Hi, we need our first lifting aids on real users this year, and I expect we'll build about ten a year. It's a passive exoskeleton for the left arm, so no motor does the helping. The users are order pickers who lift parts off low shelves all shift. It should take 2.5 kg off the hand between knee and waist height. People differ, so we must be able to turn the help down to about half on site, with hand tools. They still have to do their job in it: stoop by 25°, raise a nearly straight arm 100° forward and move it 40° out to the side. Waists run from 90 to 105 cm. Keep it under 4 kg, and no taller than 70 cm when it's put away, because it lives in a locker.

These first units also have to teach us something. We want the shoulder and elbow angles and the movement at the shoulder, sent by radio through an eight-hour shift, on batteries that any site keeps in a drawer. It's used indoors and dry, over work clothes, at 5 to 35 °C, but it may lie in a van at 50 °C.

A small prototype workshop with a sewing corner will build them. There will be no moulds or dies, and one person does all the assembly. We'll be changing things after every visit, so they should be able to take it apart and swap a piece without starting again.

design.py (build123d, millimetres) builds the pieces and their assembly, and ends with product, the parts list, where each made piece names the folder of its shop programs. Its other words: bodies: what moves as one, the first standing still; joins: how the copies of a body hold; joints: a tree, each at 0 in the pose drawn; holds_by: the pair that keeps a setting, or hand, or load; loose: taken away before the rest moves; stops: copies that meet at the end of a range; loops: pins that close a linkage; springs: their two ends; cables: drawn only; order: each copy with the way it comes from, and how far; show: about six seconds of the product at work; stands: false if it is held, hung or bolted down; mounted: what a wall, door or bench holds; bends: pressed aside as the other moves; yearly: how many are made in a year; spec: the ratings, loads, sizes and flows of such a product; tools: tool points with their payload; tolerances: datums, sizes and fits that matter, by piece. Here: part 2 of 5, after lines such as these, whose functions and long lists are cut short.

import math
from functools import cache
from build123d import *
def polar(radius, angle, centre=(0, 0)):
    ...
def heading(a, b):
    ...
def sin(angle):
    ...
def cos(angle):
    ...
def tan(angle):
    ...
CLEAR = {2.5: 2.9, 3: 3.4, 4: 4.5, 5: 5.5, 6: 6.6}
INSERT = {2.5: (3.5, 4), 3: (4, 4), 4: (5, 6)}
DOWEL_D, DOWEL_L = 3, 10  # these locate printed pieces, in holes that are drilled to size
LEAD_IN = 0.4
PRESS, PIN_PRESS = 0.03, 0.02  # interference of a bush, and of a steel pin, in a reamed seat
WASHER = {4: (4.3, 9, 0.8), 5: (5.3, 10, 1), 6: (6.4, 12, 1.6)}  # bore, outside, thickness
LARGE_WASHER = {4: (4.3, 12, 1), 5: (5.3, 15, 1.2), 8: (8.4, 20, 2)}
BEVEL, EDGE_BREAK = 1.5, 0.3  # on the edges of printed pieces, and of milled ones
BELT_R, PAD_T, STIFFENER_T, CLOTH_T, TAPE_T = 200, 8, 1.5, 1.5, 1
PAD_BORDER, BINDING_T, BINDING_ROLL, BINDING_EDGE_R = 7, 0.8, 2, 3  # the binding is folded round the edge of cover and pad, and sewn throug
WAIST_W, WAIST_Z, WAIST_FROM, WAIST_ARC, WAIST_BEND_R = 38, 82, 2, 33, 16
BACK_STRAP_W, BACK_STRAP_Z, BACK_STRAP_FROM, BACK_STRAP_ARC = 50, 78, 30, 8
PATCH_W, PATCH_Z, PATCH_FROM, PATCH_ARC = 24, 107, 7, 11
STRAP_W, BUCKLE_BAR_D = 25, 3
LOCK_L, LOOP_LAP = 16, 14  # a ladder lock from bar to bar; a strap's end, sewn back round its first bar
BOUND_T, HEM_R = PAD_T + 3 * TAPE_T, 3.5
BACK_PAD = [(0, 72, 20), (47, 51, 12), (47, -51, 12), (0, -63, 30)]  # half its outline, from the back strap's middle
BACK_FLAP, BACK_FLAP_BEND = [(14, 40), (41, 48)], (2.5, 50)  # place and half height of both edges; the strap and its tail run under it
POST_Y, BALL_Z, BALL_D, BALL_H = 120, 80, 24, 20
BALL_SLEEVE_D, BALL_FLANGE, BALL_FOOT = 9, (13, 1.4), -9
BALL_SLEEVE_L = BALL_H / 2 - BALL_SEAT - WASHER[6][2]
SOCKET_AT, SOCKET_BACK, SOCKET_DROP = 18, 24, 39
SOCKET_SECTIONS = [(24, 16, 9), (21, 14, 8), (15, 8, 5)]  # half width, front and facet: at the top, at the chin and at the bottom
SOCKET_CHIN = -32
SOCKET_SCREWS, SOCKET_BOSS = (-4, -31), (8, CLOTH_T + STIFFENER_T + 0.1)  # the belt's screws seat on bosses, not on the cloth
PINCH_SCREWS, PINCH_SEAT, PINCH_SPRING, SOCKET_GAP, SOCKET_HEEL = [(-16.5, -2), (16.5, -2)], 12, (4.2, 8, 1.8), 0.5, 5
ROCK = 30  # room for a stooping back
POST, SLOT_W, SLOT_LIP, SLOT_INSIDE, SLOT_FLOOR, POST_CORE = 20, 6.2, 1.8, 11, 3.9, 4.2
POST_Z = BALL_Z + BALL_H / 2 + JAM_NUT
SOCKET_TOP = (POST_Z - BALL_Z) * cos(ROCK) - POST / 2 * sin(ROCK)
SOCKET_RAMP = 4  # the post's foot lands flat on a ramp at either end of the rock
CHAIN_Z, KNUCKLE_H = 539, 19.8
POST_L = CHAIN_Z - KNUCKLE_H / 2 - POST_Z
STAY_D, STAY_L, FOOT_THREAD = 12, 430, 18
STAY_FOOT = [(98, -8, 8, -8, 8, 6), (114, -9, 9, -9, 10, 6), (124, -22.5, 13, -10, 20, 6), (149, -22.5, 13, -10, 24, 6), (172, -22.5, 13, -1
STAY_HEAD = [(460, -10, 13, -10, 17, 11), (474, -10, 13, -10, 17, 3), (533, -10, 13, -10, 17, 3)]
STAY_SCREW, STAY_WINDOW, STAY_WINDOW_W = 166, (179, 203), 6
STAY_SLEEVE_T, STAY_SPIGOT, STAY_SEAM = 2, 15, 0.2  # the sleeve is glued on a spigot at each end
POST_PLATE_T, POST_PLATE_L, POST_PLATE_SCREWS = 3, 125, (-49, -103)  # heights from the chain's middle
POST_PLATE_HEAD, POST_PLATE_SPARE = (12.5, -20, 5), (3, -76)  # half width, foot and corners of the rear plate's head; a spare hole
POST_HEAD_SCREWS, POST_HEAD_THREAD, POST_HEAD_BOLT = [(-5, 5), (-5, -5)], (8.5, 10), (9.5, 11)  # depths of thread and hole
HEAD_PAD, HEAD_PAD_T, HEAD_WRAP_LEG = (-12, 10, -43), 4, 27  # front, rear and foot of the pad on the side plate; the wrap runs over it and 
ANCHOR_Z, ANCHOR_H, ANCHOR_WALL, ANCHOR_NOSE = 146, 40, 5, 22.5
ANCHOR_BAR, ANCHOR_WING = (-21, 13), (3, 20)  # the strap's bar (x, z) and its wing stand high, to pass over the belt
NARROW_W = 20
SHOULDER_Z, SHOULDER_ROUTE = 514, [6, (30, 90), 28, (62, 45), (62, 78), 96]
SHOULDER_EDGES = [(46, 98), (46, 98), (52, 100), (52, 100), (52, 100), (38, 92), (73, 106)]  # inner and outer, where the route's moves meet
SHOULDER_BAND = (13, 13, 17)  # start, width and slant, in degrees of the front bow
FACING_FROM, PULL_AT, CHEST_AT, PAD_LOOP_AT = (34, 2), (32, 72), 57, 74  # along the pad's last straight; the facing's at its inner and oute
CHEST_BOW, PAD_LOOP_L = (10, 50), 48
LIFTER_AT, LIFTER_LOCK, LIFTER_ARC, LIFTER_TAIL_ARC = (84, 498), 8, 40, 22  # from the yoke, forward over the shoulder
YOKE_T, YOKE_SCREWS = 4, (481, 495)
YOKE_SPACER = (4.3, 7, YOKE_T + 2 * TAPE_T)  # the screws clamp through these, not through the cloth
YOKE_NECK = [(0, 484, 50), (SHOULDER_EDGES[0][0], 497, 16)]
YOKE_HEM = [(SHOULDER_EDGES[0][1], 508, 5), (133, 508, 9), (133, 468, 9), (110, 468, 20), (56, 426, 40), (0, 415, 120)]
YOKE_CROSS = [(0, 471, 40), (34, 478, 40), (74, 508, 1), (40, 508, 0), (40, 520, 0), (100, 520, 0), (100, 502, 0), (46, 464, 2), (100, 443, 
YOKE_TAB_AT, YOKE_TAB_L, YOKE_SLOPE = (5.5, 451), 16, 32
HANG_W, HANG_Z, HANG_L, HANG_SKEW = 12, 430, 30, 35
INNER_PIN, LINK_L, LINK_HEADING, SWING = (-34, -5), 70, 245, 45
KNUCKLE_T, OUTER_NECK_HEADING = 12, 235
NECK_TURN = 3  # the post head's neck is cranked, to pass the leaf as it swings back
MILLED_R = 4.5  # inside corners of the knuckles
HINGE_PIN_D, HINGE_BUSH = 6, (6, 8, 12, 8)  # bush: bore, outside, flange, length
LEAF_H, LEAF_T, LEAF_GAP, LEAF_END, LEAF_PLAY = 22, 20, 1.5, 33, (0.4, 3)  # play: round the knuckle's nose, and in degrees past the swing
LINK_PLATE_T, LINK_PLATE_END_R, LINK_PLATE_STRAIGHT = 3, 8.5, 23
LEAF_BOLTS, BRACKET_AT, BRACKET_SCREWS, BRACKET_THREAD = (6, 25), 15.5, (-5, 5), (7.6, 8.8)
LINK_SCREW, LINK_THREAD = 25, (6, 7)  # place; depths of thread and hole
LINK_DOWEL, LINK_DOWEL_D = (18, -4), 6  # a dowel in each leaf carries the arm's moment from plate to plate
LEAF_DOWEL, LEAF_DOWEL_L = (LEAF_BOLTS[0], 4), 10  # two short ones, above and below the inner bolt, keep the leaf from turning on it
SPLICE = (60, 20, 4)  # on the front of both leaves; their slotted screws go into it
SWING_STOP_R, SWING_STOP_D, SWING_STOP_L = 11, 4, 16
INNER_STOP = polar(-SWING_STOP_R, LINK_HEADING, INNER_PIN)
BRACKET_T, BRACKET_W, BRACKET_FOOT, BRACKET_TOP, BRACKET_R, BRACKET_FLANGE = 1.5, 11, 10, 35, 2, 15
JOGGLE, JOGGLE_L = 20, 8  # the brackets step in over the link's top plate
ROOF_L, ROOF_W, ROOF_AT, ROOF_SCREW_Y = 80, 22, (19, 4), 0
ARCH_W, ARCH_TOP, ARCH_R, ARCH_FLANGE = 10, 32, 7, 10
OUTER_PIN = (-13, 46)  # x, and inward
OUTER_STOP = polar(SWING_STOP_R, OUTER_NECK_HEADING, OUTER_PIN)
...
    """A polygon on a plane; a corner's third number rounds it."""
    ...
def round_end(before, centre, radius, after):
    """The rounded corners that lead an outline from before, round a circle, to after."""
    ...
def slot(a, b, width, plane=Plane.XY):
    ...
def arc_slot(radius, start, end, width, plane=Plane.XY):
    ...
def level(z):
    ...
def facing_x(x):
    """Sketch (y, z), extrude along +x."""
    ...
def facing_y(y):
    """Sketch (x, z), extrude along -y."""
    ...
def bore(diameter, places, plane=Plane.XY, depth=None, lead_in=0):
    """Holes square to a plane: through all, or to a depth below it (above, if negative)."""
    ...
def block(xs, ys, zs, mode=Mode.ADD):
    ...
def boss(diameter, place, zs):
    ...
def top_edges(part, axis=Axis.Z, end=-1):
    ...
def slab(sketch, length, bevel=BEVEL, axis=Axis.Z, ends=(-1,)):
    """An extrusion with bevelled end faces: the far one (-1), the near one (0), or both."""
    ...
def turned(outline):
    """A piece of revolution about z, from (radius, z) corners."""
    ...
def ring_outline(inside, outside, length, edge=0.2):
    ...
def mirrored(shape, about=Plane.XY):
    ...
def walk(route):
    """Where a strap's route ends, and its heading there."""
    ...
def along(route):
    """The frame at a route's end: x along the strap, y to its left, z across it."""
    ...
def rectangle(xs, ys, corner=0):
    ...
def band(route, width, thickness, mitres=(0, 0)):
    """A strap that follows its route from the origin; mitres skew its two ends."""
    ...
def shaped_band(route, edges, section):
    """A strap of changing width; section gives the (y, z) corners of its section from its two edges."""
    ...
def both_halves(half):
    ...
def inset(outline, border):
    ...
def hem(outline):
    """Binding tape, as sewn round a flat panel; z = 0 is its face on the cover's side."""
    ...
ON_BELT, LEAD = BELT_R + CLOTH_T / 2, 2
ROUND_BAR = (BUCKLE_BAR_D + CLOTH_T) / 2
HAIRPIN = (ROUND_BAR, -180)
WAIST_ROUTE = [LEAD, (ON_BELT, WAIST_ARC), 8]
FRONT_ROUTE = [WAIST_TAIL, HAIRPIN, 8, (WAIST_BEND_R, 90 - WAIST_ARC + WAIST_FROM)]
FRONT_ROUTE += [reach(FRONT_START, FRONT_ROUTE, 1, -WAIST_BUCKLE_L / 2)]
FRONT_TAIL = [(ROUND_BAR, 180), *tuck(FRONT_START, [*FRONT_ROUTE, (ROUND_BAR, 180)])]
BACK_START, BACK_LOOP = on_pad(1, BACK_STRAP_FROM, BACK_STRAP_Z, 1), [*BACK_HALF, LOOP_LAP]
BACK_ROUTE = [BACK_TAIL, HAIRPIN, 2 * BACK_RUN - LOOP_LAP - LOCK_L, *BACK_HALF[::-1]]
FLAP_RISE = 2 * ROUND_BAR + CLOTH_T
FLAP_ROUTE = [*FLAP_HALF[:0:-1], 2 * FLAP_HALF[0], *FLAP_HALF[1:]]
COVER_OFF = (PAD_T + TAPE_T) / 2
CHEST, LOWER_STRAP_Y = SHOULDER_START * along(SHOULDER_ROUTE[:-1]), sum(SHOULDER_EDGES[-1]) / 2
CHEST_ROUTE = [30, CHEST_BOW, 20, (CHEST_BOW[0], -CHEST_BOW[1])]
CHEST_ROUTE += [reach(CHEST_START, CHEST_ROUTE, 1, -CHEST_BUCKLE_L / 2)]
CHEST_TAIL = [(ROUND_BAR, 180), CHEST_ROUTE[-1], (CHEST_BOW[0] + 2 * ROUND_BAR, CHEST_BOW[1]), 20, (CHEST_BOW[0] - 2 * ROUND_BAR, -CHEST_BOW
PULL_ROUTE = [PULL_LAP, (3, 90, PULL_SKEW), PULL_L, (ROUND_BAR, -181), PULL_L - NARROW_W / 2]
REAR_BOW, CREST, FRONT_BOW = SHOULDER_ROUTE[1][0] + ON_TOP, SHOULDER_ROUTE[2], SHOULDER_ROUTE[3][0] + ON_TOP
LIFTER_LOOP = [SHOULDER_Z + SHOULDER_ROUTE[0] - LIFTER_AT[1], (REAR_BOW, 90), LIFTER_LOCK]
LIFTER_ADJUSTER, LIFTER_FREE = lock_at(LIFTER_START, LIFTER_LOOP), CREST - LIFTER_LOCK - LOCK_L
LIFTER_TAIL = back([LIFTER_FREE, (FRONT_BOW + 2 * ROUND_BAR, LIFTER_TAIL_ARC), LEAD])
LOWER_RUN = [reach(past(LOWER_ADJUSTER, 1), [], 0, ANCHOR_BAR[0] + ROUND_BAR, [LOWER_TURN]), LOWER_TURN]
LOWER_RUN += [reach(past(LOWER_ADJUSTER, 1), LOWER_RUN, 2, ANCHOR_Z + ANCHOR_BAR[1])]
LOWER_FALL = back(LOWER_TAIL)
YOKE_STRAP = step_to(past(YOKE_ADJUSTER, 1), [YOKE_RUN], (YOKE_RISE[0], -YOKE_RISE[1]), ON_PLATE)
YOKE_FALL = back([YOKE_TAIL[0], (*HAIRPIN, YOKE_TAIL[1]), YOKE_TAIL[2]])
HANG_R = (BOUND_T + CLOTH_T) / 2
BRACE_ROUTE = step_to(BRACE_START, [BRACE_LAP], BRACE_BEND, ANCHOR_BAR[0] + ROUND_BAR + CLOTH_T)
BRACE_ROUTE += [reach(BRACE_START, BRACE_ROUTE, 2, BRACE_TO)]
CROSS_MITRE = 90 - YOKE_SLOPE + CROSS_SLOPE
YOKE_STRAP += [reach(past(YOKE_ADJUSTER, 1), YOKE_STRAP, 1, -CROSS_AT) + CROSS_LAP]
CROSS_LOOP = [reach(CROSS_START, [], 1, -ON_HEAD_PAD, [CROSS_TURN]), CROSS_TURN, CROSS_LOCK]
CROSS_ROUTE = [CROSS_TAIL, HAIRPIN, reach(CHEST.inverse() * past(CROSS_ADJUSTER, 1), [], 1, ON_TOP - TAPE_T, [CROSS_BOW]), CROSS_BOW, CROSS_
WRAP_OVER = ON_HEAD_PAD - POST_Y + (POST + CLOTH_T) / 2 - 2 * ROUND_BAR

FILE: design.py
STRAPS = {  # route, width, thickness and any mitres
    "waist strap": ([*WAIST_ROUTE, HAIRPIN, LOOP_LAP], WAIST_W, CLOTH_T),
    "front strap": (FRONT_ROUTE + FRONT_TAIL, WAIST_W, CLOTH_T),
    "back loop": ([*BACK_LOOP, HAIRPIN, LOOP_LAP], BACK_STRAP_W, CLOTH_T),
    "back strap": (BACK_ROUTE, BACK_STRAP_W, CLOTH_T),
    "belt patch": ([LEAD, (ON_BELT, PATCH_ARC), LEAD], PATCH_W, CLOTH_T),
    "chest strap": (CHEST_ROUTE + CHEST_TAIL, STRAP_W, CLOTH_T),
    "pull loop": (PULL_ROUTE, NARROW_W, CLOTH_T),
    "lifter tail": ([*LIFTER_LOOP, HAIRPIN, LOOP_LAP], NARROW_W, CLOTH_T),
    "lifter strap": ([*LIFTER_TAIL, HAIRPIN, LIFTER_FREE, (FRONT_BOW, LIFTER_ARC), LEAD], NARROW_W, CLOTH_T),
    "pad loop": ([PAD_LOOP_L, HAIRPIN, LOOP_LAP], STRAP_W, CLOTH_T),
    "lower strap": ([*LOWER_FALL, HAIRPIN, *LOWER_RUN, HAIRPIN, LOOP_LAP], STRAP_W, CLOTH_T),
    "yoke tab": ([YOKE_TAB_L, HAIRPIN, LOOP_LAP], NARROW_W, CLOTH_T),
    "yoke strap": ([*YOKE_FALL, HAIRPIN, *YOKE_STRAP], NARROW_W, CLOTH_T, (0, CROSS_MITRE)),
    "hanging loop": ([HANG_L, (HANG_R, 180, HANG_SKEW), HANG_L], HANG_W, CLOTH_T),
    "brace": (BRACE_ROUTE, NARROW_W, CLOTH_T),
    "cross loop": ([*CROSS_LOOP, HAIRPIN, LOOP_LAP], NARROW_W, CLOTH_T, (-CROSS_MITRE, 0)),
    "cross strap": (CROSS_ROUTE, NARROW_W, CLOTH_T),
    "head wrap": ([HEAD_WRAP_LEG, (ROUND_BAR, 90), WRAP_OVER, (ROUND_BAR, 90), HEAD_WRAP_LEG], POST, CLOTH_T),
}


@cache
def make_strap(name, side=1):
    return band(*STRAPS[name]) if side > 0 else mirrored(make_strap(name))


def make_back_layer(border, thickness):
    with BuildPart() as part:
        extrude(inset(both_halves(BACK_PAD), border), thickness)
    return part.part


def make_back_flap():
    """Bridges the back strap; x runs down it, and z from the spine to the wearer's right."""
    (near, low), (far, high) = BACK_FLAP
    with BuildPart() as part:
        add(Pos(0, 0, (near + far) / 2) * band(FLAP_ROUTE, far - near, CLOTH_T))
        extrude(profile([(high - low, near), (high + low, near), (2 * high, far), (0, far)], Plane.XZ), 2 * FLAP_RISE, both=True, mode=Mode.INTERSECT)
    return part.part


def shoulder_tip(section):
    """The round end of a shoulder pad's layer, from its section between the middle and the outer edge."""
    end = along(SHOULDER_ROUTE)
    with BuildPart() as part:
        revolve(profile(section, Plane(end * Plane.YZ.location)), Axis((end * Pos(0, 0, LOWER_STRAP_Y)).position, Plane(end).y_dir), 180)
    return part.part


@cache
def make_shoulder_layer(middle, thickness, side=1):
    """The core or the cover of a shoulder pad, so far outside its route."""
    if side < 0:
        return mirrored(make_shoulder_layer(middle, thickness))
    faces = (-middle - thickness / 2, thickness / 2 - middle)
    with BuildPart() as part:
        add(shaped_band(SHOULDER_ROUTE, SHOULDER_EDGES, lambda inner, outer: rectangle(faces, (inner + BINDING_ROLL, outer - BINDING_ROLL))))
        add(shoulder_tip(rectangle(faces, (LOWER_STRAP_Y, SHOULDER_EDGES[-1][1] - BINDING_ROLL))))
    return part.part


def hem_section(edge, inward):
    top, under, border, roll = -PAD_T / 2 - 2 * TAPE_T, PAD_T / 2 + TAPE_T, edge + inward * PAD_BORDER, edge + inward * BINDING_ROLL
    return [(top, border), (top, edge, HEM_R), (under, edge, HEM_R), (under, border), (under - TAPE_T, border), (under - TAPE_T, roll), (top + TAPE_T, roll), (top + TAPE_T, border)]


@cache
def shoulder_binding(side=1):
    if side < 0:
        return mirrored(shoulder_binding())
    with BuildPart() as part:
        add(shoulder_tip(hem_section(SHOULDER_EDGES[-1][1], -1)))
        add(shaped_band(SHOULDER_ROUTE, SHOULDER_EDGES, lambda inner, outer: hem_section(inner, 1)))
        add(shaped_band(SHOULDER_ROUTE, SHOULDER_EDGES, lambda inner, outer: hem_section(outer, -1)))
    return part.part


FACING_BORDER, BAND_R = PAD_BORDER + 0.1, SHOULDER_ROUTE[3][0] + COVER_OFF + TAPE_T
BAND_EDGES = (SHOULDER_EDGES[3][0] + FACING_BORDER, SHOULDER_EDGES[3][1] - FACING_BORDER)


def make_shoulder_facing():
    """Backs the straps that are sewn on a shoulder pad's lower end; x runs down the pad, y outward."""
    length, ends = SHOULDER_ROUTE[-1], [(inner + FACING_BORDER, outer - FACING_BORDER) for inner, outer in SHOULDER_EDGES[-2:]]
    with BuildPart() as part:
        with BuildSketch():
            with BuildLine():
                for first, last in zip(*ends):
                    Bezier((0, first), (length / 3, first), (2 * length / 3, last), (length, last))
                Line((0, ends[0][0]), (0, ends[0][1]))
                TangentArc((length, ends[1][0]), (length, ends[1][1]), tangent=(1, 0))
            make_face()
            add(profile([(-1, ends[0][0] - 1), (FACING_FROM[0], ends[0][0] - 1), (FACING_FROM[0], LOWER_STRAP_Y - STRAP_W, 10), (FACING_FROM[1], ends[0][1] + 2), (-1, ends[0][1] + 2)]), mode=Mode.SUBTRACT)
        extrude(amount=TAPE_T / 2, both=True)
    return part.part


def make_shoulder_band(side=1):
    """Lies aslant on a shoulder pad's front bow, and takes the lifter's end; z is the bow's axis."""
    (_, width, slant), (inner, outer) = SHOULDER_BAND, BAND_EDGES
    with BuildPart() as part:
        for n in range(7):
            with BuildSketch(level(side * (inner + (outer - inner) * n / 6))):
                with BuildLine():
                    arcs = [CenterArc((0, 0), BAND_R + way * TAPE_T / 2, slant * n / 6, width) for way in SIDES]
                    for end in (0, 1):
                        Line(arcs[0] @ end, arcs[1] @ end)
                make_face()
        loft()
    return part.part


def yoke_outline():
    """With both arms run on into the shoulder pads."""
    return both_halves([*YOKE_NECK, *[(y, SHOULDER_Z + 30, 8) for y in SHOULDER_EDGES[0]], *YOKE_HEM])


def make_yoke_layer(thickness, lining=False):
    """The yoke's web or its cover; the lining has room for the screws' heads."""
    with BuildPart() as part:
        extrude(inset(yoke_outline(), BINDING_ROLL), thickness)
        split(bisect_by=facing_y(SHOULDER_Z))
        for side in SIDES:
            places = [(side * POST_Y, z) for z in YOKE_SCREWS]
            if lining:
                extrude(slot(*places, LARGE_WASHER[4][1] + 1), thickness, mode=Mode.SUBTRACT)
            else:
                bore(YOKE_SPACER[1], places)
    return part.part


def make_yoke_cross():
    """Carries the pull of each shoulder pad across the back to the other side's brace, and laps both pads' seams."""
    with BuildPart() as part:
        extrude(both_halves(YOKE_CROSS), TAPE_T)
        extrude(inset(yoke_outline(), FACING_BORDER), TAPE_T, mode=Mode.INTERSECT)
    return part.part


def yoke_bindings():
    """The neck's, then the hem's."""
    with BuildPart() as part:
        add(hem(yoke_outline()))
        split(bisect_by=facing_y(SHOULDER_Z))
    return part.solids().sort_by(SortBy.VOLUME)


@cache
def socket_body():
    """Both halves of a socket as one; y points to the belt."""
    neck = 5.8 + 0.3  # over the corners of the ball's nut
    foot = (POST_Z - BALL_Z) * sin(ROCK) + POST / 2 * cos(ROCK)
    crest = polar(SOCKET_RAMP, 180 - ROCK, (foot, SOCKET_TOP))
    with BuildPart() as part:
        for z, (half, front, facet) in zip((SOCKET_TOP, SOCKET_CHIN, -SOCKET_DROP), SOCKET_SECTIONS):
            with BuildSketch(level(z)):
                add(profile([(half, SOCKET_BACK + 3), (-half, SOCKET_BACK + 3), (-half, facet - front), (facet - half, -front), (half - facet, -front), (half, facet - front)]))
        loft(ruled=True)
        for turn in (0, 180):
            extrude(Rot(0, 0, turn - SOCKET_AT) * profile([(foot, SOCKET_TOP), crest, (crest[0] - 1, crest[1]), (crest[0] - 1, SOCKET_TOP)], Plane.XZ), POST / 2, both=True)
        with Locations((0, SOCKET_BACK + BELT_R)):
            Cylinder(BELT_R, 200, mode=Mode.SUBTRACT)
        Sphere(BALL_D / 2, rotation=(0, 0, 90), mode=Mode.SUBTRACT)
        Cone(neck / cos(ROCK), (neck + BALL_D * sin(ROCK)) / cos(ROCK), BALL_D, align=(Align.CENTER, Align.CENTER, Align.MIN), mode=Mode.SUBTRACT)
    return part.part


def make_socket_front():
    with BuildPart() as part:
        add(socket_body())
        split(bisect_by=Plane.XZ, keep=Keep.TOP)
        block((-50, 50), (-SOCKET_GAP, 0), (SOCKET_HEEL - SOCKET_DROP, 50), Mode.SUBTRACT)
        bore(INSERT[4][0], PINCH_SCREWS, Plane.XZ, -8)
    return part.part


def make_socket_back():
    places, seat = [(0, z) for z in SOCKET_SCREWS], facing_y(SOCKET_BACK + SOCKET_BOSS[1])
    with BuildPart() as part:
        add(socket_body())
        split(bisect_by=Plane.XZ, keep=Keep.BOTTOM)
        with BuildSketch(seat):
            with Locations(*places):
                Circle(SOCKET_BOSS[0] / 2)
        extrude(amount=SOCKET_BOSS[1] + 1)
        bore(INSERT[4][0], places, seat, -8.5)
        bore(CLEAR[4], PINCH_SCREWS, Plane.XZ)
        bore(PINCH_SPRING[1] + 0.4, PINCH_SCREWS, facing_y(PINCH_SEAT), SOCKET_BACK)
    return part.part


def socket_at(side):
    return Pos(0, -side * POST_Y, BALL_Z) * Rot(0, 0, SOCKET_AT if side > 0 else 180 - SOCKET_AT)


def make_ball():
    with BuildPart() as part:
        Sphere(BALL_D / 2)
        block((-BALL_D, BALL_D), (-BALL_D, BALL_D), (BALL_FOOT, BALL_H / 2 - BALL_FLANGE[1]), Mode.INTERSECT)
        bore(BALL_SLEEVE_D + 0.2, [(0, 0)])
        bore(WASHER[6][1] + 0.4, [(0, 0)], level(BALL_H / 2 - BALL_SLEEVE_L), BALL_H)
    return part.part


# ---------------------------------------------------------------- post and stay


def post_section():
    """Corners of the slotted 20 x 20 profile."""
    half, lip, mouth, room = POST / 2, POST / 2 - SLOT_LIP, SLOT_W / 2, SLOT_INSIDE / 2
    flank = [(half - 0.8, half), (mouth + 1.2, half), (mouth, half - 1.2), (mouth, lip), (room, lip), (room, room + 1.1), (SLOT_FLOOR - 1.1, SLOT_FLOOR)]
    side = flank + [(-x, y) for x, y in flank[::-1]]
    return [(x * cos(a) - y * sin(a), x * sin(a) + y * cos(a)) for a in (0, 90, 180, 270) for x, y in side]


def make_post():
    with BuildPart() as part:
        extrude(profile(post_section()), POST_L)
        bore(POST_CORE, [(0, 0)])
        bore(6, [(0, 0)], depth=-FOOT_THREAD)
        bore(5, [(0, 0)], depth=-FOOT_THREAD - 3)
    return part.part


STAY_HOLES = [(0, z - POST_Z) for z in (*YOKE_SCREWS, STAY_SCREW)]
STAY_BORE, STAY_SLEEVE = STAY_D + 0.4, (STAY_FOOT[-1], STAY_HEAD[0])


def make_stay():
    with BuildPart() as part:
        boss(STAY_D, (0, 0), (0, STAY_L))
        bore(6, [(0, 0)], depth=-FOOT_THREAD)
        bore(5, [(0, 0)], depth=-FOOT_THREAD - 3)
        bore(4, STAY_HOLES, Plane.YZ)
    return part.part


def stay_section(z, front, rear, inner, outer, corner):
    return profile(rectangle((front, rear), (inner, outer), corner), level(z))


def sleeve_section(z, less=0):
    """The outside of the stay's sleeve at a height, or so far inside it."""
    (low, front, rear, inner, outer, _), (high, _, _, top_inner, top_outer, _) = STAY_SLEEVE
    width = outer - inner + (top_outer - top_inner - outer + inner) * (z - low) / (high - low)
    with BuildSketch() as sketch:
        with Locations(((front + rear) / 2, (inner + outer) / 2)):
            SlotOverall(width - 2 * less, rear - front - 2 * less, rotation=90)
    return level(z) * sketch.sketch


def make_stay_sleeve():
    """Its seam runs down the middle of its front."""
    (low, front, _, inner, outer, _), (high, *_) = STAY_SLEEVE
    with BuildPart() as part:
        loft([sleeve_section(z) for z in (low, high)])
        loft([sleeve_section(z, STAY_SLEEVE_T) for z in (low, high)], mode=Mode.SUBTRACT)
        block((2 * front, 0), [(inner + outer + way * STAY_SEAM) / 2 for way in SIDES], (low, high), Mode.SUBTRACT)
    return part.part


def make_stay_head():
    low = STAY_HEAD[0][0]
    with BuildPart() as part:
        loft([stay_section(*section) for section in STAY_HEAD], ruled=True)
        chamfer(top_edges(part), BEVEL)
        extrude(sleeve_section(low, STAY_SLEEVE_T), -STAY_SPIGOT)
        bore(STAY_BORE, [(0, 0)], level(POST_Z + STAY_L + 0.5), STAY_L)
        bore(CLEAR[4], [(0, z) for z in YOKE_SCREWS], facing_x(0), POST)
    return part.part


def strap_wing():
    """Reaches inward from an anchor, with the bar that a lower strap is sewn round."""
    wide, nose, (bar_x, bar_z), (low, high) = POST / 2 + ANCHOR_WALL, -ANCHOR_NOSE, ANCHOR_BAR, ANCHOR_WING
    strap = POST_Y - LOWER_STRAP_Y
    slot_y = (strap - STRAP_W / 2 - 1, strap + STRAP_W / 2 + 1)
    with BuildPart() as part:
        wing = [(0, low), (0, ANCHOR_H / 2 - 11), (wide - 2, high, 2), (slot_y[1] + 4, high, 2), (slot_y[1] + 4, low, 2)]
        extrude(profile(wing, facing_x(nose)), BUCKLE_BAR_D)
        gusset = [(nose + 2, POST / 2 - 2), (-6, POST / 2 - 2), (-6, wide - 2), (nose + BUCKLE_BAR_D, slot_y[1] + 2), (nose + 2, slot_y[1] + 2)]
        extrude(profile(gusset, level(low)), bar_z - 5 - low)
        block((nose - 1, nose + 4), slot_y, (bar_z - 5, bar_z), Mode.SUBTRACT)
        with Locations(Pos(bar_x, strap, bar_z) * TO_Y):
            Cylinder(BUCKLE_BAR_D / 2 - 0.05, STRAP_W + 3)
    return part.part


def make_stay_foot():
    """Narrows to the ball, and takes the end of the right lower strap; the bar shows in its window."""
    top = STAY_FOOT[-1][0] + STAY_SPIGOT
    with BuildPart() as part:
        loft([stay_section(*section) for section in STAY_FOOT], ruled=True)
        extrude(sleeve_section(top, STAY_SLEEVE_T), -STAY_SPIGOT)
        add(Pos(0, 0, ANCHOR_Z) * mirrored(strap_wing(), Plane.XZ))
        block((-ANCHOR_NOSE, -POST / 2), (-POST / 2 - ANCHOR_WALL, 0), [ANCHOR_Z + z for z in ANCHOR_WING])
        bore(STAY_BORE, [(0, 0)])
        extrude(slot(*[(0, z) for z in STAY_WINDOW], STAY_WINDOW_W, Plane.YZ), POST, mode=Mode.SUBTRACT)
        bore(CLEAR[4], [(0, STAY_SCREW)], Plane.YZ, -POST)
    return part.part


def make_anchor():
    """Straddles the post, and takes the end of the left lower strap."""
    half, wide, nose = ANCHOR_H / 2, POST / 2 + ANCHOR_WALL, -ANCHOR_NOSE
    with BuildPart() as part:
        cheek = [(POST / 2, half, 2), (-13, half, 2), (nose, half - 11, 0), (nose, 9 - half, 0), (-13.5, -half, 2), (POST / 2, -half, 2)]
        add(slab(profile(cheek, facing_y(-wide)), 2 * wide, 1, Axis.Y, (0, -1)))
        block((nose, 0), (POST / 2 + 0.4, wide), (-half, ANCHOR_WING[0]), Mode.SUBTRACT)
        add(strap_wing())
        block((-POST / 2 - 0.2, POST), (-POST / 2, POST / 2 + 0.4), (-ANCHOR_H, ANCHOR_H), Mode.SUBTRACT)
        bore(CLEAR[4], [(0, 0)], facing_y(0), -POST)
    return part.part


PLATE_TOP, PLATE_BOTTOM = KNUCKLE_H / 2, KNUCKLE_H / 2 - POST_PLATE_L


def post_plate(outline, top_holes, top_hole):
    with BuildPart() as part:
        extrude(profile(outline), POST_PLATE_T)
        bore(top_hole, top_holes)
        bore(CLEAR[4], [(0, z) for z in POST_PLATE_SCREWS])
    return part.part


def make_post_rear_plate():
    wide, foot, corner = POST_PLATE_HEAD
    half = [(wide - corner, PLATE_TOP, 1), (wide, PLATE_TOP - corner, 1), (wide, foot + corner, 1), (POST / 2, foot, 1), (POST / 2, PLATE_BOTTOM, 2)]
    return post_plate(half + [(-x, z, r) for x, z, r in half[::-1]], [(0, 0)], CLEAR[6])


def make_post_side_plate():
    half, wide, foot = POST / 2, POST / 2 + POST_PLATE_T, POST_PLATE_HEAD[1]
    with BuildPart() as part:
        add(post_plate([(-half, PLATE_TOP, 2), (half, PLATE_TOP, 1), (half, foot), (wide, foot - 3, 1), (wide, PLATE_BOTTOM, 2), (-half, PLATE_BOTTOM, 2)], POST_HEAD_SCREWS, CLEAR[4]))
        bore(POST_PLATE_SPARE[0], [(0, POST_PLATE_SPARE[1])])
    return part.part

def make_head_pad():
    """Lies on the side plate, under the wrap and the cross strap; it is notched for the heads of the post head's screws."""
    front, rear, foot = HEAD_PAD
    with BuildPart() as part:
        extrude(profile(rectangle((front, rear), (foot, PLATE_TOP), 1)), HEAD_PAD_T)
        extrude(slot(POST_HEAD_SCREWS[1], (POST_HEAD_SCREWS[1][0], POST), BUTTON_HEAD[4][0] + 0.6), HEAD_PAD_T, mode=Mode.SUBTRACT)
    return part.part


def neck(pin, way, end):
    """Outline corners of a knuckle's neck and nose: out along one flank from y = end[0], back along the other to y = end[1]."""
    radius = KNUCKLE_T / 2
    nose = [(*polar(radius * math.sqrt(2), way + turn, pin), radius) for turn in (45, -45)]
    roots = [polar((y - corner[1]) / sin(way), way, corner) for corner, y in zip(nose, end)]
    return [(*roots[0], MILLED_R), *nose, (*roots[1], MILLED_R)]


def post_head_outline():
    half = POST / 2
    return [(half, half, 1), (half, -half, 1), (-half, -half, 1), (-half, half - KNUCKLE_T, MILLED_R), *neck(INNER_PIN, LINK_HEADING, (NECK_TURN, half))]


def make_post_head():
    with BuildPart() as part:
        extrude(profile(post_head_outline()), KNUCKLE_H / 2, both=True)
        bore(HINGE_BUSH[1] - PRESS, [INNER_PIN])
        bore(SWING_STOP_D - PIN_PRESS, [INNER_STOP])
        for diameter, depth in zip((6, 5), POST_HEAD_BOLT):
            bore(diameter, [(0, 0)], facing_x(POST / 2), depth)
        for diameter, depth in zip((4, 3.3), POST_HEAD_THREAD):
            bore(diameter, POST_HEAD_SCREWS, facing_y(-POST / 2), depth)
    return part.part


# ---------------------------------------------------------------- hinge chain

LEAF_HOLES = [(way * x, 0) for way in SIDES for x in LEAF_BOLTS]
LINK_DOWELS, LEAF_DOWELS, LINK_SCREWS = ([(way * x, y) for way in SIDES] for x, y in (LINK_DOWEL, LEAF_DOWEL, (LINK_SCREW, 0)))
LEAF_OUT = LEAF_T / 2


def make_leaf():
    """Half the link: its end is hollowed for a knuckle, and its rear face carries a roof bracket."""
    radius, spread = KNUCKLE_T / 2 + LEAF_PLAY[0], SWING + LEAF_PLAY[1]
    apex = LINK_L / 2 - radius / sin(spread)
    half = [(LEAF_GAP / 2, -LEAF_OUT, 0.5), (LEAF_END, -LEAF_OUT, 0.5), (LEAF_END, (apex - LEAF_END) * tan(spread), 0.5)]
    with BuildPart() as part:
        extrude(profile([*half, (apex, 0, radius), *[(x, -y, r) for x, y, r in half[::-1]]]), LEAF_H / 2, both=True)
        bore(LINK_DOWEL_D - PIN_PRESS, [LINK_DOWEL, LEAF_DOWEL])
        for side in SIDES:
            for diameter, depth in zip((3, 2.5), LINK_THREAD):
                bore(diameter, [(LINK_SCREW, 0)], level(side * LEAF_H / 2), side * depth)
        for diameter, depth in zip((4, 3.3), BRACKET_THREAD):
            bore(diameter, [(BRACKET_AT, z) for z in BRACKET_SCREWS], facing_y(LEAF_OUT), -depth)
        bore(CLEAR[4], [(x, 0) for x in LEAF_BOLTS], Plane.XZ)
    return part.part


def make_link_plate():
    low, high = (LINK_PLATE_STRAIGHT, -LEAF_OUT), (LINK_PLATE_STRAIGHT, LEAF_OUT)
    end = [(*low, 0), *round_end(low, (LINK_L / 2, 0), LINK_PLATE_END_R, high), (*high, 0)]
    with BuildPart() as part:
        extrude(profile(end + [(-x, -y, r) for x, y, r in end]), LINK_PLATE_T)
        bore(HINGE_PIN_D, [(-LINK_L / 2, 0), (LINK_L / 2, 0)])
        bore(LINK_DOWEL_D, LINK_DOWELS + LEAF_DOWELS)
        bore(CLEAR[3], LINK_SCREWS)
    return part.part


def make_stop_plate():
    """The link's top plate; the dowel in each knuckle swings between two of its ears."""
    pin, stop = (LINK_L / 2, 0), polar(SWING_STOP_D / 2, SWING + 90, (LINK_L / 2, 0))
    ear = [polar(5, SWING, stop), (*polar(SWING_STOP_R + 3, SWING, stop), 1), (pin[0] - 1, SWING_STOP_R + 3.5, 5), (LINK_PLATE_STRAIGHT, LEAF_OUT), (pin[0] - 5, 5)]
    with BuildPart() as part:
        add(make_link_plate())
        for end in SIDES:
            for flank in SIDES:
                extrude(profile([(end * x, flank * y, *radius) for x, y, *radius in ear]), LINK_PLATE_T)
    return part.part


def make_leaf_splice():
    with BuildPart() as part:
        add(rounded_pad(*SPLICE, 2))
        bore(4, LEAF_HOLES)
    return part.part


BRACKET_BEND_R = BRACKET_R + BRACKET_T / 2
BRACKET_ROUTE = [BRACKET_FOOT + LEAF_H / 2 + LINK_PLATE_T, (BRACKET_BEND_R, JOGGLE), JOGGLE_L, (BRACKET_BEND_R, -JOGGLE)]
BRACKET_STEP = walk(BRACKET_ROUTE)[0]
BRACKET_ROUTE += [BRACKET_FOOT + BRACKET_TOP - BRACKET_T - BRACKET_R - BRACKET_STEP[0], (BRACKET_BEND_R, 90), BRACKET_FLANGE - BRACKET_T - BRACKET_R]
ARCH_ROUTE = [BRACKET_FOOT + ARCH_TOP - BRACKET_T - ARCH_R, (ARCH_R + BRACKET_T / 2, 90), ARCH_FLANGE]
ROOF_HOLE = LEAF_OUT + BRACKET_T / 2 - ROOF_SCREW_Y


def make_roof_bracket():
    with BuildPart() as part:
        add(band(BRACKET_ROUTE, BRACKET_W, BRACKET_T))
        bore(CLEAR[4], [(BRACKET_FOOT + z, 0) for z in BRACKET_SCREWS], Plane.XZ)
        bore(CLEAR[3], [(ROOF_HOLE, 0)], Plane.YZ)
    return part.part


def make_cable_arch():
    with BuildPart() as part:
        add(band(ARCH_ROUTE, ARCH_W, BRACKET_T))
        bore(CLEAR[5], [(BRACKET_FOOT + z, 0) for z in BRACKET_SCREWS], Plane.XZ)
    return part.part


def make_roof():
    with BuildPart() as part:
        with BuildSketch():
            with Locations(ROOF_AT):
                RectangleRounded(ROOF_L, ROOF_W, 2)
        extrude(amount=LINK_PLATE_T)
        bore(CLEAR[3], [(way * BRACKET_AT, ROOF_SCREW_Y) for way in SIDES])
    return part.part


def outer_knuckle_outline():
    rear, near = KNUCKLE_BASE
    way = OUTER_NECK_HEADING - 180
    flanks = [polar(KNUCKLE_T / 2, way + turn, OUTER_PIN) for turn in (90, -90)]
    ends = [y + (x_to - x) * sin(way) / cos(way) for (x, y), x_to in zip(flanks, (ROLL_PLATE_X, rear))]
    return [(rear, near, 0.5), (ROLL_PLATE_X, near, 0.5), *neck(OUTER_PIN, way, ends)]


def make_outer_knuckle():
    with BuildPart() as part:
        extrude(profile(outer_knuckle_outline()), KNUCKLE_H / 2, both=True)
        bore(HINGE_BUSH[1] - PRESS, [OUTER_PIN])
        bore(SWING_STOP_D - PIN_PRESS, [OUTER_STOP])
        bore(5, [(KNUCKLE_SCREWS_IN, z) for z in BRACKET_SCREWS], Plane.YZ)
    return part.part


def make_roll_plate():
    """Carries the side swing; x points inward, y up."""
    play = math.degrees(0.15 / ROLL_STOP_R)
    with BuildPart() as part:
        extrude(profile(ROLL_OUTLINE), ROLL_PLATE_T)
        extrude(arc_slot(ROLL_STOP_R, ROLL_STOP_AT - SIDE_SWING + play, ROLL_STOP_AT - play, ROLL_STOP_D + 0.4), ROLL_PLATE_T, mode=Mode.SUBTRACT)
        bore(ROLL_BUSH[1] - PRESS, [(0, 0)])
        bore(CLEAR[5], [(KNUCKLE_SCREWS_IN, z) for z in BRACKET_SCREWS])
    return part.part


HINGE_SPAN = LEAF_H + 2 * LINK_PLATE_T
CLIP_GROOVE = (4, HINGE_SPAN + 0.1, HINGE_SPAN + 0.9)  # diameter, from, to
PIN_R, PARK_R, PARK_L = HINGE_PIN_D / 2 - 0.02, PARK_D / 2 - 0.02, CHEEK_OUT + GAP + PARK_DEPTH - 0.5
ROLL_FRONT = ROLL_PLATE_X - ROLL_PLATE_T
ROLL_STOP_L = TRUSS_REAR - ROLL_FRONT + 0.5
JOURNAL_R, CRANK_GROOVE = ROD_BUSH[0] / 2 - 0.02, (4, 2 * GAP + 0.1, 2 * GAP + 0.9)
CRANK_SEAT, CRANK_BACK = -CRANK_FLANGE[1], -CRANK_FLANGE[1] - CRANK_THREAD_L
PARK_GROOVE = (6, -5.5, -3.9)  # takes the lanyard's loop
TURNED = {  # (radius, z) outlines of the turned pieces
    "hinge pin": [(0, -3), (4.2, -3), (4.5, -2.7), (4.5, 0), (PIN_R, 0), (PIN_R, CLIP_GROOVE[1]), (CLIP_GROOVE[0] / 2, CLIP_GROOVE[1]), (CLIP_GROOVE[0] / 2, CLIP_GROOVE[2]), (PIN_R, CLIP_GROOVE[2]),
                  (PIN_R, HINGE_SPAN + 2), (2.5, HINGE_SPAN + 2.5), (0, HINGE_SPAN + 2.5)],
    "park pin": [(0, -7), (4, -7), (4.5, -6.5), (4.5, PARK_GROOVE[1]), (PARK_GROOVE[0] / 2, PARK_GROOVE[1]), (PARK_GROOVE[0] / 2, PARK_GROOVE[2]), (4.5, PARK_GROOVE[2]),
                 (4.5, 0), (PARK_R, 0), (PARK_R, PARK_L - 1), (1.4, PARK_L), (0, PARK_L)],
    "crank screw": [(0, CRANK_BACK), (2, CRANK_BACK), (2.5, CRANK_BACK + 0.5), (2.5, CRANK_SEAT - CRANK_RELIEF[1]), (CRANK_RELIEF[0] / 2, CRANK_SEAT - CRANK_RELIEF[1]), (CRANK_RELIEF[0] / 2, CRANK_SEAT),
                    (CRANK_FLANGE[0] / 2, CRANK_SEAT), (CRANK_FLANGE[0] / 2, 0), (JOURNAL_R, 0), (JOURNAL_R, CRANK_GROOVE[1]), (CRANK_GROOVE[0] / 2, CRANK_GROOVE[1]), (CRANK_GROOVE[0] / 2, CRANK_GROOVE[2]),
                    (JOURNAL_R, CRANK_GROOVE[2]), (JOURNAL_R, 2 * GAP + 2), (2, 2 * GAP + 2.5), (0, 2 * GAP + 2.5)],
    "roll stop": [(0, -2), (3.2, -2), (3.5, -1.7), (3.5, 0), (ROLL_STOP_D / 2, 0), (ROLL_STOP_D / 2, ROLL_STOP_L - 1), (2.6, ROLL_STOP_L), (0, ROLL_STOP_L)],
    "ball sleeve": [*ring_outline(6.1, *BALL_FLANGE)[:3], (BALL_FLANGE[0] / 2, BALL_FLANGE[1]), (BALL_SLEEVE_D / 2, BALL_FLANGE[1]), *ring_outline(6.1, BALL_SLEEVE_D, BALL_SLEEVE_L)[3:]],
    "stop collar": ring_outline(*COLLAR),
    "axle spacer": ring_outline(8.1, SLEEVE_D, AXLE_SPACER),
    "bar sleeve": ring_outline(AXLE_D + 0.03, BAR_BUSH[0] - 0.04, 2 * GAP, 0.1),
    "axle sleeve": ring_outline(8.1, SLEEVE_D, AXLE_SLEEVE_L),
    "strut spacer": ring_outline(8.1, SLEEVE_D, STRUT_Z - SHOULDER_BEARING[2] / 2 - HANGER_Z - BAR),
    "elbow spacer": ring_outline(5.1, 8, ELBOW_SPACER, 0.1),
    "roller sleeve": ring_outline(SLEEVE[0], SLEEVE[1] - 0.04, SLEEVE[2]),
    "thimble sleeve": ring_outline(THIMBLE_SLEEVE[0], THIMBLE_SLEEVE[1] - 0.04, THIMBLE_SLEEVE[2]),
    "spacer sleeve": ring_outline(*TIP_SLEEVE, HANGER_Z + GAP),
    "pad sleeve": ring_outline(*TIP_SLEEVE, HANGER_Z - GAP - LEVER_T),
}


def make_turned(name):
    return turned(TURNED[name])


def make_crank_screw():
    with BuildPart() as part:
        add(make_turned("crank screw"))
        for way in SIDES:
            block((-BAR, BAR), (way * CRANK_FLATS / 2, way * BAR), (CRANK_SEAT - 1, 1), Mode.SUBTRACT)
    return part.part


def tapped_rod(diameter, length, thread, pilot, depth):
    with BuildPart() as part:
        boss(diameter, (0, 0), (0, length))
        chamfer(part.edges().filter_by(GeomType.CIRCLE), 0.3)
        for z, way in ((0, -1), (length, 1)):
            bore(thread, [(0, 0)], level(z), way * depth)
            bore(pilot, [(0, 0)], level(z), way * (depth + 2))
    return part.part


AXLE_FLATS = [(side * CORD_Z - AXLE_FROM - AXLE_FLAT[1] / 2, side * CORD_Z - AXLE_FROM + AXLE_FLAT[1] / 2) for side in SIDES]


def make_axle():
    with BuildPart() as part:
        add(tapped_rod(AXLE_D, AXLE_TO - AXLE_FROM, 5, 4.2, AXLE_THREAD))
        for span in AXLE_FLATS:
            block((-AXLE_D, AXLE_FLAT[0] - AXLE_D / 2), (-AXLE_D, AXLE_D), span, Mode.SUBTRACT)
    return part.part


def make_head_tie():
    return tapped_rod(HEAD_TIE_D, 2 * SIDE_IN, 3, 2.5, HEAD_TIE_THREAD)


def sheave(rim, root, groove, width, hole):
    with BuildPart() as part:
        boss(rim, (0, 0), (0, width))
        with Locations((0, 0, width / 2)):
            Torus(root / 2 + groove, groove, mode=Mode.SUBTRACT)
        bore(hole, [(0, 0)])
    return part.part


def make_roller():
    return sheave(*SHEAVES["roller"])


def make_thimble():
    return sheave(*SHEAVES["thimble"])


# ---------------------------------------------------------------- shoulder head

ROLL_STOP = polar(ROLL_STOP_R, ROLL_STOP_AT)
TRUSS_HALF_OUTLINE = [(TRUSS_TOP, 11, 3), (TRUSS_TOP - 7, TRUSS_HALF, 3), (TRUSS_BOTTOM, TRUSS_HALF, 2), (TRUSS_BOTTOM, TRUSS_GATE, 2),
                      (TRUSS_GATE_TOP, TRUSS_GATE, 3.2), (TRUSS_GATE_TOP + 5, TRUSS_SLOT, 2), (LEDGE_Y, TRUSS_SLOT, 3.2)]
BUMPER_POCKET = [(LEDGE_Y - 8, TRUSS_SLOT), (LEDGE_Y - 8, -TRUSS_SLOT), (TRUSS_SLOT_TOP, -TRUSS_SLOT, 3.2), (TRUSS_SLOT_TOP, TRUSS_SLOT, 3.2)]


def truss_windows():
    """Rounded triangles between the chords of both rails, as (y, z) corners."""
    near, far = TRUSS_SLOT + TRUSS_WEB, TRUSS_HALF - TRUSS_WEB
    slope = WINDOW_PITCH / (far - near + TRUSS_WEB)
    height = far - near + TRUSS_WEB / 2 * (1 - math.hypot(1, slope) / slope)
    windows = []
    for side in SIDES:
        for k in range(WINDOW_COUNT):
            y, base, apex = WINDOW_TOP - k * WINDOW_PITCH, (far, near)[k % 2], (far - height, near + height)[k % 2]
            base = max(base, TRUSS_GATE + TRUSS_WEB) if y < TRUSS_GATE_TOP else base
            half = abs(apex - base) * slope
            windows.append([(y - half, side * base, WINDOW_R), (y + half, side * base, WINDOW_R), (y, side * apex, WINDOW_R)])
    return windows


def make_truss():
    front = facing_x(TRUSS_X)
    with BuildPart() as part:
        extrude(profile(TRUSS_HALF_OUTLINE + [(y, -z, r) for y, z, r in TRUSS_HALF_OUTLINE[::-1]], front), TRUSS_T)
        for window in truss_windows():
            extrude(profile(window, front), TRUSS_T, mode=Mode.SUBTRACT)
        extrude(profile(BUMPER_POCKET, front), TRUSS_T - LEDGE_T, mode=Mode.SUBTRACT)
        bore(ROLL_BUSH[0], [(ROLL_Y, 0)], front)
        bore(THRUST_SEAT, [(ROLL_Y, 0)], front, -THRUST_SINK)
        bore(ROLL_STOP_D - PIN_PRESS, [(ROLL_Y + ROLL_STOP[1], -ROLL_STOP[0])], front)
        bore(4, [(UPPER_LUG_Y, side * LUG_Z) for side in SIDES], front)
        bore(CLEAR[4], [(LOWER_LUG_Y, side * LUG_Z) for side in SIDES], front)
        for diameter, depth in zip((3, 2.5), SADDLE_THREAD):
            bore(diameter, [(TRUSS_X + TRUSS_T / 2, SADDLE_Z)], facing_y(TRUSS_TOP), -depth)
    return part.part


def make_bumper():
    """The raised main bar presses it up against the truss, and the bar's heel against the ledge"""
    over_bar = lambda x: (x, (BAR / 2 - x * sin(SHOULDER_MAX - 90)) / cos(SHOULDER_MAX - 90))
    ledge = TRUSS_REAR - LEDGE_T
    outline = [(TRUSS_X, TRUSS_SLOT_TOP), over_bar(TRUSS_X), over_bar(TRUSS_REAR), (-HEEL_FACE, over_bar(TRUSS_REAR)[1] + 2), (-HEEL_FACE, HEEL_TOP),
               (TRUSS_REAR, HEEL_TOP), (TRUSS_REAR, LEDGE_Y), (ledge, LEDGE_Y), (ledge, TRUSS_SLOT_TOP)]
    with BuildPart() as part:
        extrude(profile(outline), RUBBER_T)
    return part.part


BUFFER_Z = (GAP + HANGER_Z) / 2


def rounded_pad(width, height, thickness, corner):
    with BuildPart() as part:
        with BuildSketch():
            RectangleRounded(width, height, corner)
        extrude(amount=thickness)
    return part.part


def make_lever_buffer():
    with BuildPart() as part:
        add(rounded_pad(*LEVER_BUFFER, RUBBER_T, 1))
        bore(ROLL_NUT_ROOM, [(0, -BUFFER_Z)])
    return part.part


def make_low_buffer():
    return rounded_pad(LOW_BUFFER_L, LEVER_BUFFER[1], RUBBER_T, 1)


@cache
def make_side_plate(side=1):
    if side < 0:
        return mirrored(make_side_plate())
    near, far = SECTOR_R - SECTOR_HALF, SECTOR_R + SECTOR_HALF
    sector = [(*polar(near, SECTOR_TO - 14), 8), (*polar(near / cos(7), SECTOR_TO - 7), 80)]
    sector += [(*polar(SECTOR_HALF, SECTOR_TO + 90, polar(radius, SECTOR_TO)), 8) for radius in (near, far)]
    sector += [(*polar(far / cos(14), SECTOR_TO - 14), 112)]
    outline, play = profile(SIDE_REAR + sector + SIDE_FRONT), math.degrees(0.2 / SECTOR_R)
    with BuildPart() as part:
        extrude(level(SIDE_IN) * outline, SIDE_OUT - SIDE_IN)
        block((-60, 60), (SIDE_THICK_TO, -2 * SECTOR_R), (0, SIDE_Z), Mode.SUBTRACT)
        with BuildSketch(level(SIDE_RIB_Z)):
            add(outline)
            add(profile(SIDE_RIB), mode=Mode.INTERSECT)
        extrude(amount=SIDE_IN - SIDE_RIB_Z)
        for window in SIDE_WINDOWS:
            extrude(profile(window), SIDE_OUT, mode=Mode.SUBTRACT)
        chamfer(top_edges(part), 1.2)
        extrude(arc_slot(SECTOR_R, SECTOR_FROM + play, SECTOR_TO - play, CLEAR[5]), SIDE_OUT, mode=Mode.SUBTRACT)
        boss(2 * HANGER_EYE_R, (0, 0), (HANGER_Z + BAR, SIDE_Z))
        boss(LARGE_WASHER[5][1], CORD_ANCHOR, (HANGER_Z + BAR + LARGE_WASHER[5][2], SIDE_Z))
        for y in (UPPER_LUG_Y, LOWER_LUG_Y):
            block((TRUSS_REAR, TRUSS_REAR + LUG_T), (y - 5, y + 5), (HANGER_Z, SIDE_Z))
        bore(CLEAR[4], [(UPPER_LUG_Y, LUG_Z)], Plane.YZ)
        bore(INSERT[4][0], [(LOWER_LUG_Y, LUG_Z)], Plane.YZ)
        bore(SLEEVE_HOLE, [(0, 0)])
        bore(CLEAR[5], [CORD_ANCHOR])
        bore(CLEAR[3], [HEAD_TIE])
        bore(INSERT[3][0], [(0, MOUNT_LEG)])
    return part.part


def make_hanger():
    with BuildPart() as part:
        with BuildSketch() as outline:
            Rectangle(HANGER_L, BAR, align=(Align.MIN, Align.CENTER))
            Circle(HANGER_EYE_R)
            fillet(outline.vertices().filter_by_position(Axis.X, 1, HANGER_EYE_R), 8)
            add(profile(HANGER_NOTCH), mode=Mode.SUBTRACT)
        extrude(amount=BAR)
        bore(AXLE_D + 0.03, [(0, 0)])
        bore(4, [(0, BAR / 2)], Plane.YZ, BAR)
        bore(3, [(GUARD_SCREW, 0), (SLIDER_SCREW, 0)])
        bore(5, [(SECTOR_R, 0)])
        bore(CLEAR[4], [(x, BAR / 2) for x in CARRIER_BOLTS], Plane.XZ)
    return part.part


def bar_channel(start, end, zs):
    block((start, end), (-BAR / 2 - 0.2, BAR / 2 + 0.2), zs, Mode.SUBTRACT)


def make_slider(side):
    """The inner one carries the lever's low stop. The screw's head is flush, to pass under the side plate"""
    with BuildPart() as part:
        add(slab(profile(SLIDER_OUTLINE, level(HANGER_Z)), SIDE_Z - HANGER_Z, 0.8))
        bar_channel(0, HANGER_L, (0, HANGER_Z + BAR))
        block((0, 3 - SIDE_THICK_TO), (-BAR, 2 * BAR), (HANGER_Z + BAR, SIDE_Z), Mode.SUBTRACT)
        with Locations((SLIDER_SCREW, 0, SIDE_Z)):
            CounterSinkHole(CLEAR[3] / 2, 1.12 * 3, counter_sink_angle=90)
        bore(CLEAR[5], [(SECTOR_R, 0)])
        if side < 0:
            block((LOW_BUFFER_AT - LOW_BUFFER_L / 2, LOW_BUFFER_AT + LOW_BUFFER_L / 2), (BAR / 2 + 0.2, LOW_BUFFER_FACE), (GAP + 0.5, SIDE_Z))
    return part.part if side > 0 else mirrored(part.part)


CARRIER_OUT = CARRIER_Z + CARRIER_T


@cache
def make_carrier(side=1):
    if side < 0:
        return mirrored(make_carrier())
    front, rear = ROLLERS
    between = polar(CARRIER_EYE_R, heading(front, rear) - 90, ((front[0] + rear[0]) / 2, (front[1] + rear[1]) / 2))
    outline = CARRIER_BODY + round_end(CARRIER_BODY[-1], rear, CARRIER_EYE_R, between) + round_end(between, front, CARRIER_EYE_R, CARRIER_BODY[0])
    with BuildPart() as part:
        extrude(profile(outline, level(CARRIER_Z)), CARRIER_T)
        extrude(profile(CARRIER_WINDOW, level(CARRIER_Z)), CARRIER_T, mode=Mode.SUBTRACT)
        chamfer(top_edges(part), 1.2)
        extrude(profile(CARRIER_STEP, level(CARRIER_OUT)), -0.75, mode=Mode.SUBTRACT)
        block((CARRIER_FORK, 260), (-40, 40), (0, CARRIER_Z + SLEEVE[2]), Mode.SUBTRACT)
        bar_channel(0, 260, (0, HANGER_Z + BAR + 0.25))
        bore(CLEAR[3], ROLLERS)
        bore(CLEAR[4], [(x, CORD_Z) for x in CARRIER_BOLTS], Plane.XZ)
        bore(INSERT[3][0], [IMU_MOUNT_SCREW], level(CARRIER_OUT), 6)
    return part.part


@cache
def make_guard(side=1):
    """Inner cheek of a carrier; its bow guides the rod past the cords, and its fingers keep the cord on the rollers."""
    if side < 0:
        return mirrored(make_guard())
    keepers = [Pos(*roller) * Rot(0, 0, way) for roller, way in zip(ROLLERS, KEEPER_HEADINGS)]
    far, half = KEEPER_R + KEEPER_T, KEEPER_W / 2
    with BuildPart() as part:
        extrude(profile(GUARD_BOW + round_end(GUARD_BOW[-1], ROLLERS[1], CARRIER_EYE_R, GUARD_BOW[0])), GUARD_T)
        for a, b in GUARD_SLOTS:
            extrude(slot(a, b, 6), GUARD_T, mode=Mode.SUBTRACT)
        chamfer(top_edges(part) + top_edges(part, end=0), 1)
        for keeper in keepers:
            extrude(keeper * profile([(0, -half), (far, -half, 1.5), (far, half, 1.5), (0, half)]), GUARD_T)
            extrude(keeper * profile([(KEEPER_R, -half, 1.5), (far, -half, 1.5), (far, half, 1.5), (KEEPER_R, half, 1.5)], level(GUARD_T)), SLEEVE[2])
        bore(INSERT[3][0], ROLLERS)
        bore(CLEAR[3], [(GUARD_SCREW, 0)])
    return part.part


IMU_SCREWS = [(IMU_AT[0] + x, IMU_AT[1] + y) for x, y in IMU_HOLES]


def make_imu_mount():
    with BuildPart() as part:
        add(slab(profile(IMU_MOUNT), IMU_MOUNT_T))
        extrude(slot(*IMU_SLOT), IMU_MOUNT_T, mode=Mode.SUBTRACT)
        bore(INSERT[2.5][0], IMU_SCREWS)
        bore(CLEAR[3], [IMU_MOUNT_SCREW])
    return part.part


# ---------------------------------------------------------------- cord lever

TIP_SEAT = HANGER_Z - 1  # spacer and pad end short of their sleeves


def crank_pocket():
    with BuildSketch() as sketch:
        with Locations(CRANK):
            RectangleRounded(*CRANK_POCKET)
    return sketch.sketch


def make_lever_plate():
    """Carries the outer bearing of the lever in its own eye."""
    chin, *edge = LEVER_ROOT
    outline = [chin, *round_end(chin, (0, 0), HUB_R, edge[0]), *edge, *round_end(edge[-1], (TIP_L, 0), TIP_R - 1, LEVER_HEEL), LEVER_HEEL, *round_end(LEVER_HEEL, CRANK, 8, chin)]
    with BuildPart() as part:
        extrude(profile(outline), LEVER_T)
        extrude(profile(LEVER_WINDOW), LEVER_T, mode=Mode.SUBTRACT)
        bore(SHOULDER_SEAT, [(0, 0)], depth=-LEVER_T, lead_in=LEAD_IN)
        bore(LEVER_BOLT_HOLE, LEVER_BOLTS)
        bore(CLEAR[5], TIP_HOLES)
        bore(CRANK_HOLE, [CRANK])
        extrude(crank_pocket(), CRANK_FLANGE[1], mode=Mode.SUBTRACT)
        bore(3.2, LEVER_SPARE_HOLES)
    return part.part


def hub_arm(side, z):
    arm = HUB_ARMS[side]
    with BuildPart() as part:
        add(slab(profile(arm + round_end(arm[-1], (0, 0), HUB_R, arm[0]), level(z)), GAP + HUB_T - z, 1.2))
        bore(BEARING_SHOULDER_D, [(0, 0)])
    return part.part


def make_outer_hub():
    """Caps the bearing in the lever plate, and holds the nuts flush."""
    with BuildPart() as part:
        add(hub_arm(1, GAP + LEVER_T))
        bore(SHOULDER_BEARING[1] + 0.3, [(0, 0)], level(GAP), -SHOULDER_BEARING[2])
        bore(LEVER_BOLT_HOLE + 0.1, LEVER_BOLTS)
        with BuildSketch(level(GAP + HUB_T)):
            with Locations(*LEVER_BOLTS):
                RegularPolygon(NUT[4][0] / 2 + 0.15, 6, major_radius=False)
        extrude(amount=-THIN_NUT[4], mode=Mode.SUBTRACT)
    return part.part

def make_inner_hub():
    """Carries the inner bearing of the lever, and bridges the main bar."""
    with BuildPart() as part:
        add(hub_arm(-1, GAP))
        extrude(profile([(BRIDGE_FROM, HUB_ARMS[-1][2][1], 1), (BRIDGE_FROM, LEVER_EDGE), *BRIDGE_SCALLOP, *HUB_ARMS[-1][1:3]], level(GAP)), -2 * GAP)
        extrude(profile(BRIDGE_SCALLOP, level(GAP)), 0.5, mode=Mode.SUBTRACT)
        bore(SHOULDER_SEAT, [(0, 0)], level(GAP), -SHOULDER_BEARING[2], LEAD_IN)
        bore(LEVER_BOLT_HOLE + 0.1, LEVER_BOLTS)
        bore(BUTTON_HEAD[4][0] + 0.4, LEVER_BOLTS, level(GAP + HUB_T), HUB_SINK)
    return mirrored(part.part)


def make_tip_pad():
    with BuildPart() as part:
        extrude(profile(TIP_PAD + round_end(TIP_PAD[-1], (TIP_L, 0), TIP_R, TIP_PAD[0])), TIP_SEAT - GAP - LEVER_T)
        chamfer(top_edges(part), 1)
        bore(TIP_SLEEVE[1] + 0.2, [(TIP_L, 0)])
    return part.part


def make_tip_spacer():
    half = (TIP_SEAT + GAP) / 2
    with BuildPart() as part:
        for start in (0, half):  # the bevels of both lengths meet in a seam
            with Locations((0, 0, start)):
                add(turned(ring_outline(TIP_SLEEVE[1] + 0.2, 2 * TIP_R, half, 1)))
    return part.part


# ---------------------------------------------------------------- upper arm and rod

STRAIGHT = Pos(UPPER_L, 0) * Rot(0, 0, -FLEXION_MIN)  # the straightened forearm, on the upper arm


def in_plane(frame, x, y):
    return tuple((frame * Pos(x, y)).position)[:2]


def main_bar_outline():
    half = BAR / 2
    with BuildSketch() as sketch:
        Rectangle(UPPER_L, BAR, align=(Align.MIN, Align.CENTER))
        Circle(HUB_R)
        with Locations((UPPER_L, half - ELBOW_EYE_R)):
            Circle(ELBOW_EYE_R)
        fillet([v for v in sketch.vertices() if abs(abs(v.Y) - half) < 1e-3 and (0 < v.X < HUB_R or v.Y < 0 < UPPER_L - v.X < ELBOW_EYE_R)], 6)
        add(profile([(UPPER_L, half), *[(*in_plane(STRAIGHT, x, y), *radius) for x, y, *radius in TONGUE]]))
        add(Rot(0, 0, 90 + SHOULDER_MIN) * profile([(-HEEL_FACE, 0), (-HEEL_FACE, HEEL_TOP, 2), (-3, HEEL_TOP, 3), polar(HUB_R - 0.1, 30)]))
    return sketch.sketch


def make_main_bar():
    with BuildPart() as part:
        extrude(main_bar_outline(), BAR / 2, both=True)
        chamfer(top_edges(part) + top_edges(part, end=0), EDGE_BREAK)
        bore(BAR_BUSH[1] - PRESS, [(0, 0)])
        bore(CLEAR[4], [(x, 0) for x in WEB_SCREWS])
        bore(ELBOW_BEARING[0], [(UPPER_L, 0)])
        bore(DOWEL_D - PIN_PRESS, [(x, 0) for x in WEB_DOWELS])
    return part.part


def make_strip(length):
    """Covers a bar's edge; y stands off the bar."""
    with BuildPart() as part:
        extrude(profile([(0, 0), (length, 0), (length, 1), (length - 8, STRIP_T, 6), (8, STRIP_T, 6), (0, 1)]), BAR / 2 - 0.25, both=True)
    return part.part


def square_bar(start, end):
    block((start, end), (-BAR / 2, BAR / 2), (-BAR / 2, BAR / 2))


def make_rod():
    with BuildPart() as part:
        square_bar(-ROD_END, ROD_L + ROD_END)
        bore(ROD_BUSH[1] - PRESS, [(0, 0), (ROD_L, 0)])
        bore(PARK_D + 0.2, [PARK_AT])
    return part.part


def make_fold_buffer():
    """Lies on the main bar's rear edge and tongue, between the cheeks; the rod lands on it as the arm folds."""
    between = lambda a, b, x: (x, a[1] + (b[1] - a[1]) * (x - a[0]) / (b[0] - a[0]))
    rod, bar = [in_plane(UPPER.inverse() * ROD, x, -BAR / 2) for x in (0, ROD_L)], [(UPPER_L, BAR / 2), in_plane(STRAIGHT, *TONGUE[0][:2])]
    start, end = (UPPER_L + x for x in BUFFER_SPAN)
    with BuildPart() as part:
        extrude(profile([(start, BAR / 2), bar[0], between(*bar, end), between(*rod, end), between(*rod, start)]), BAR / 2, both=True)
    return part.part
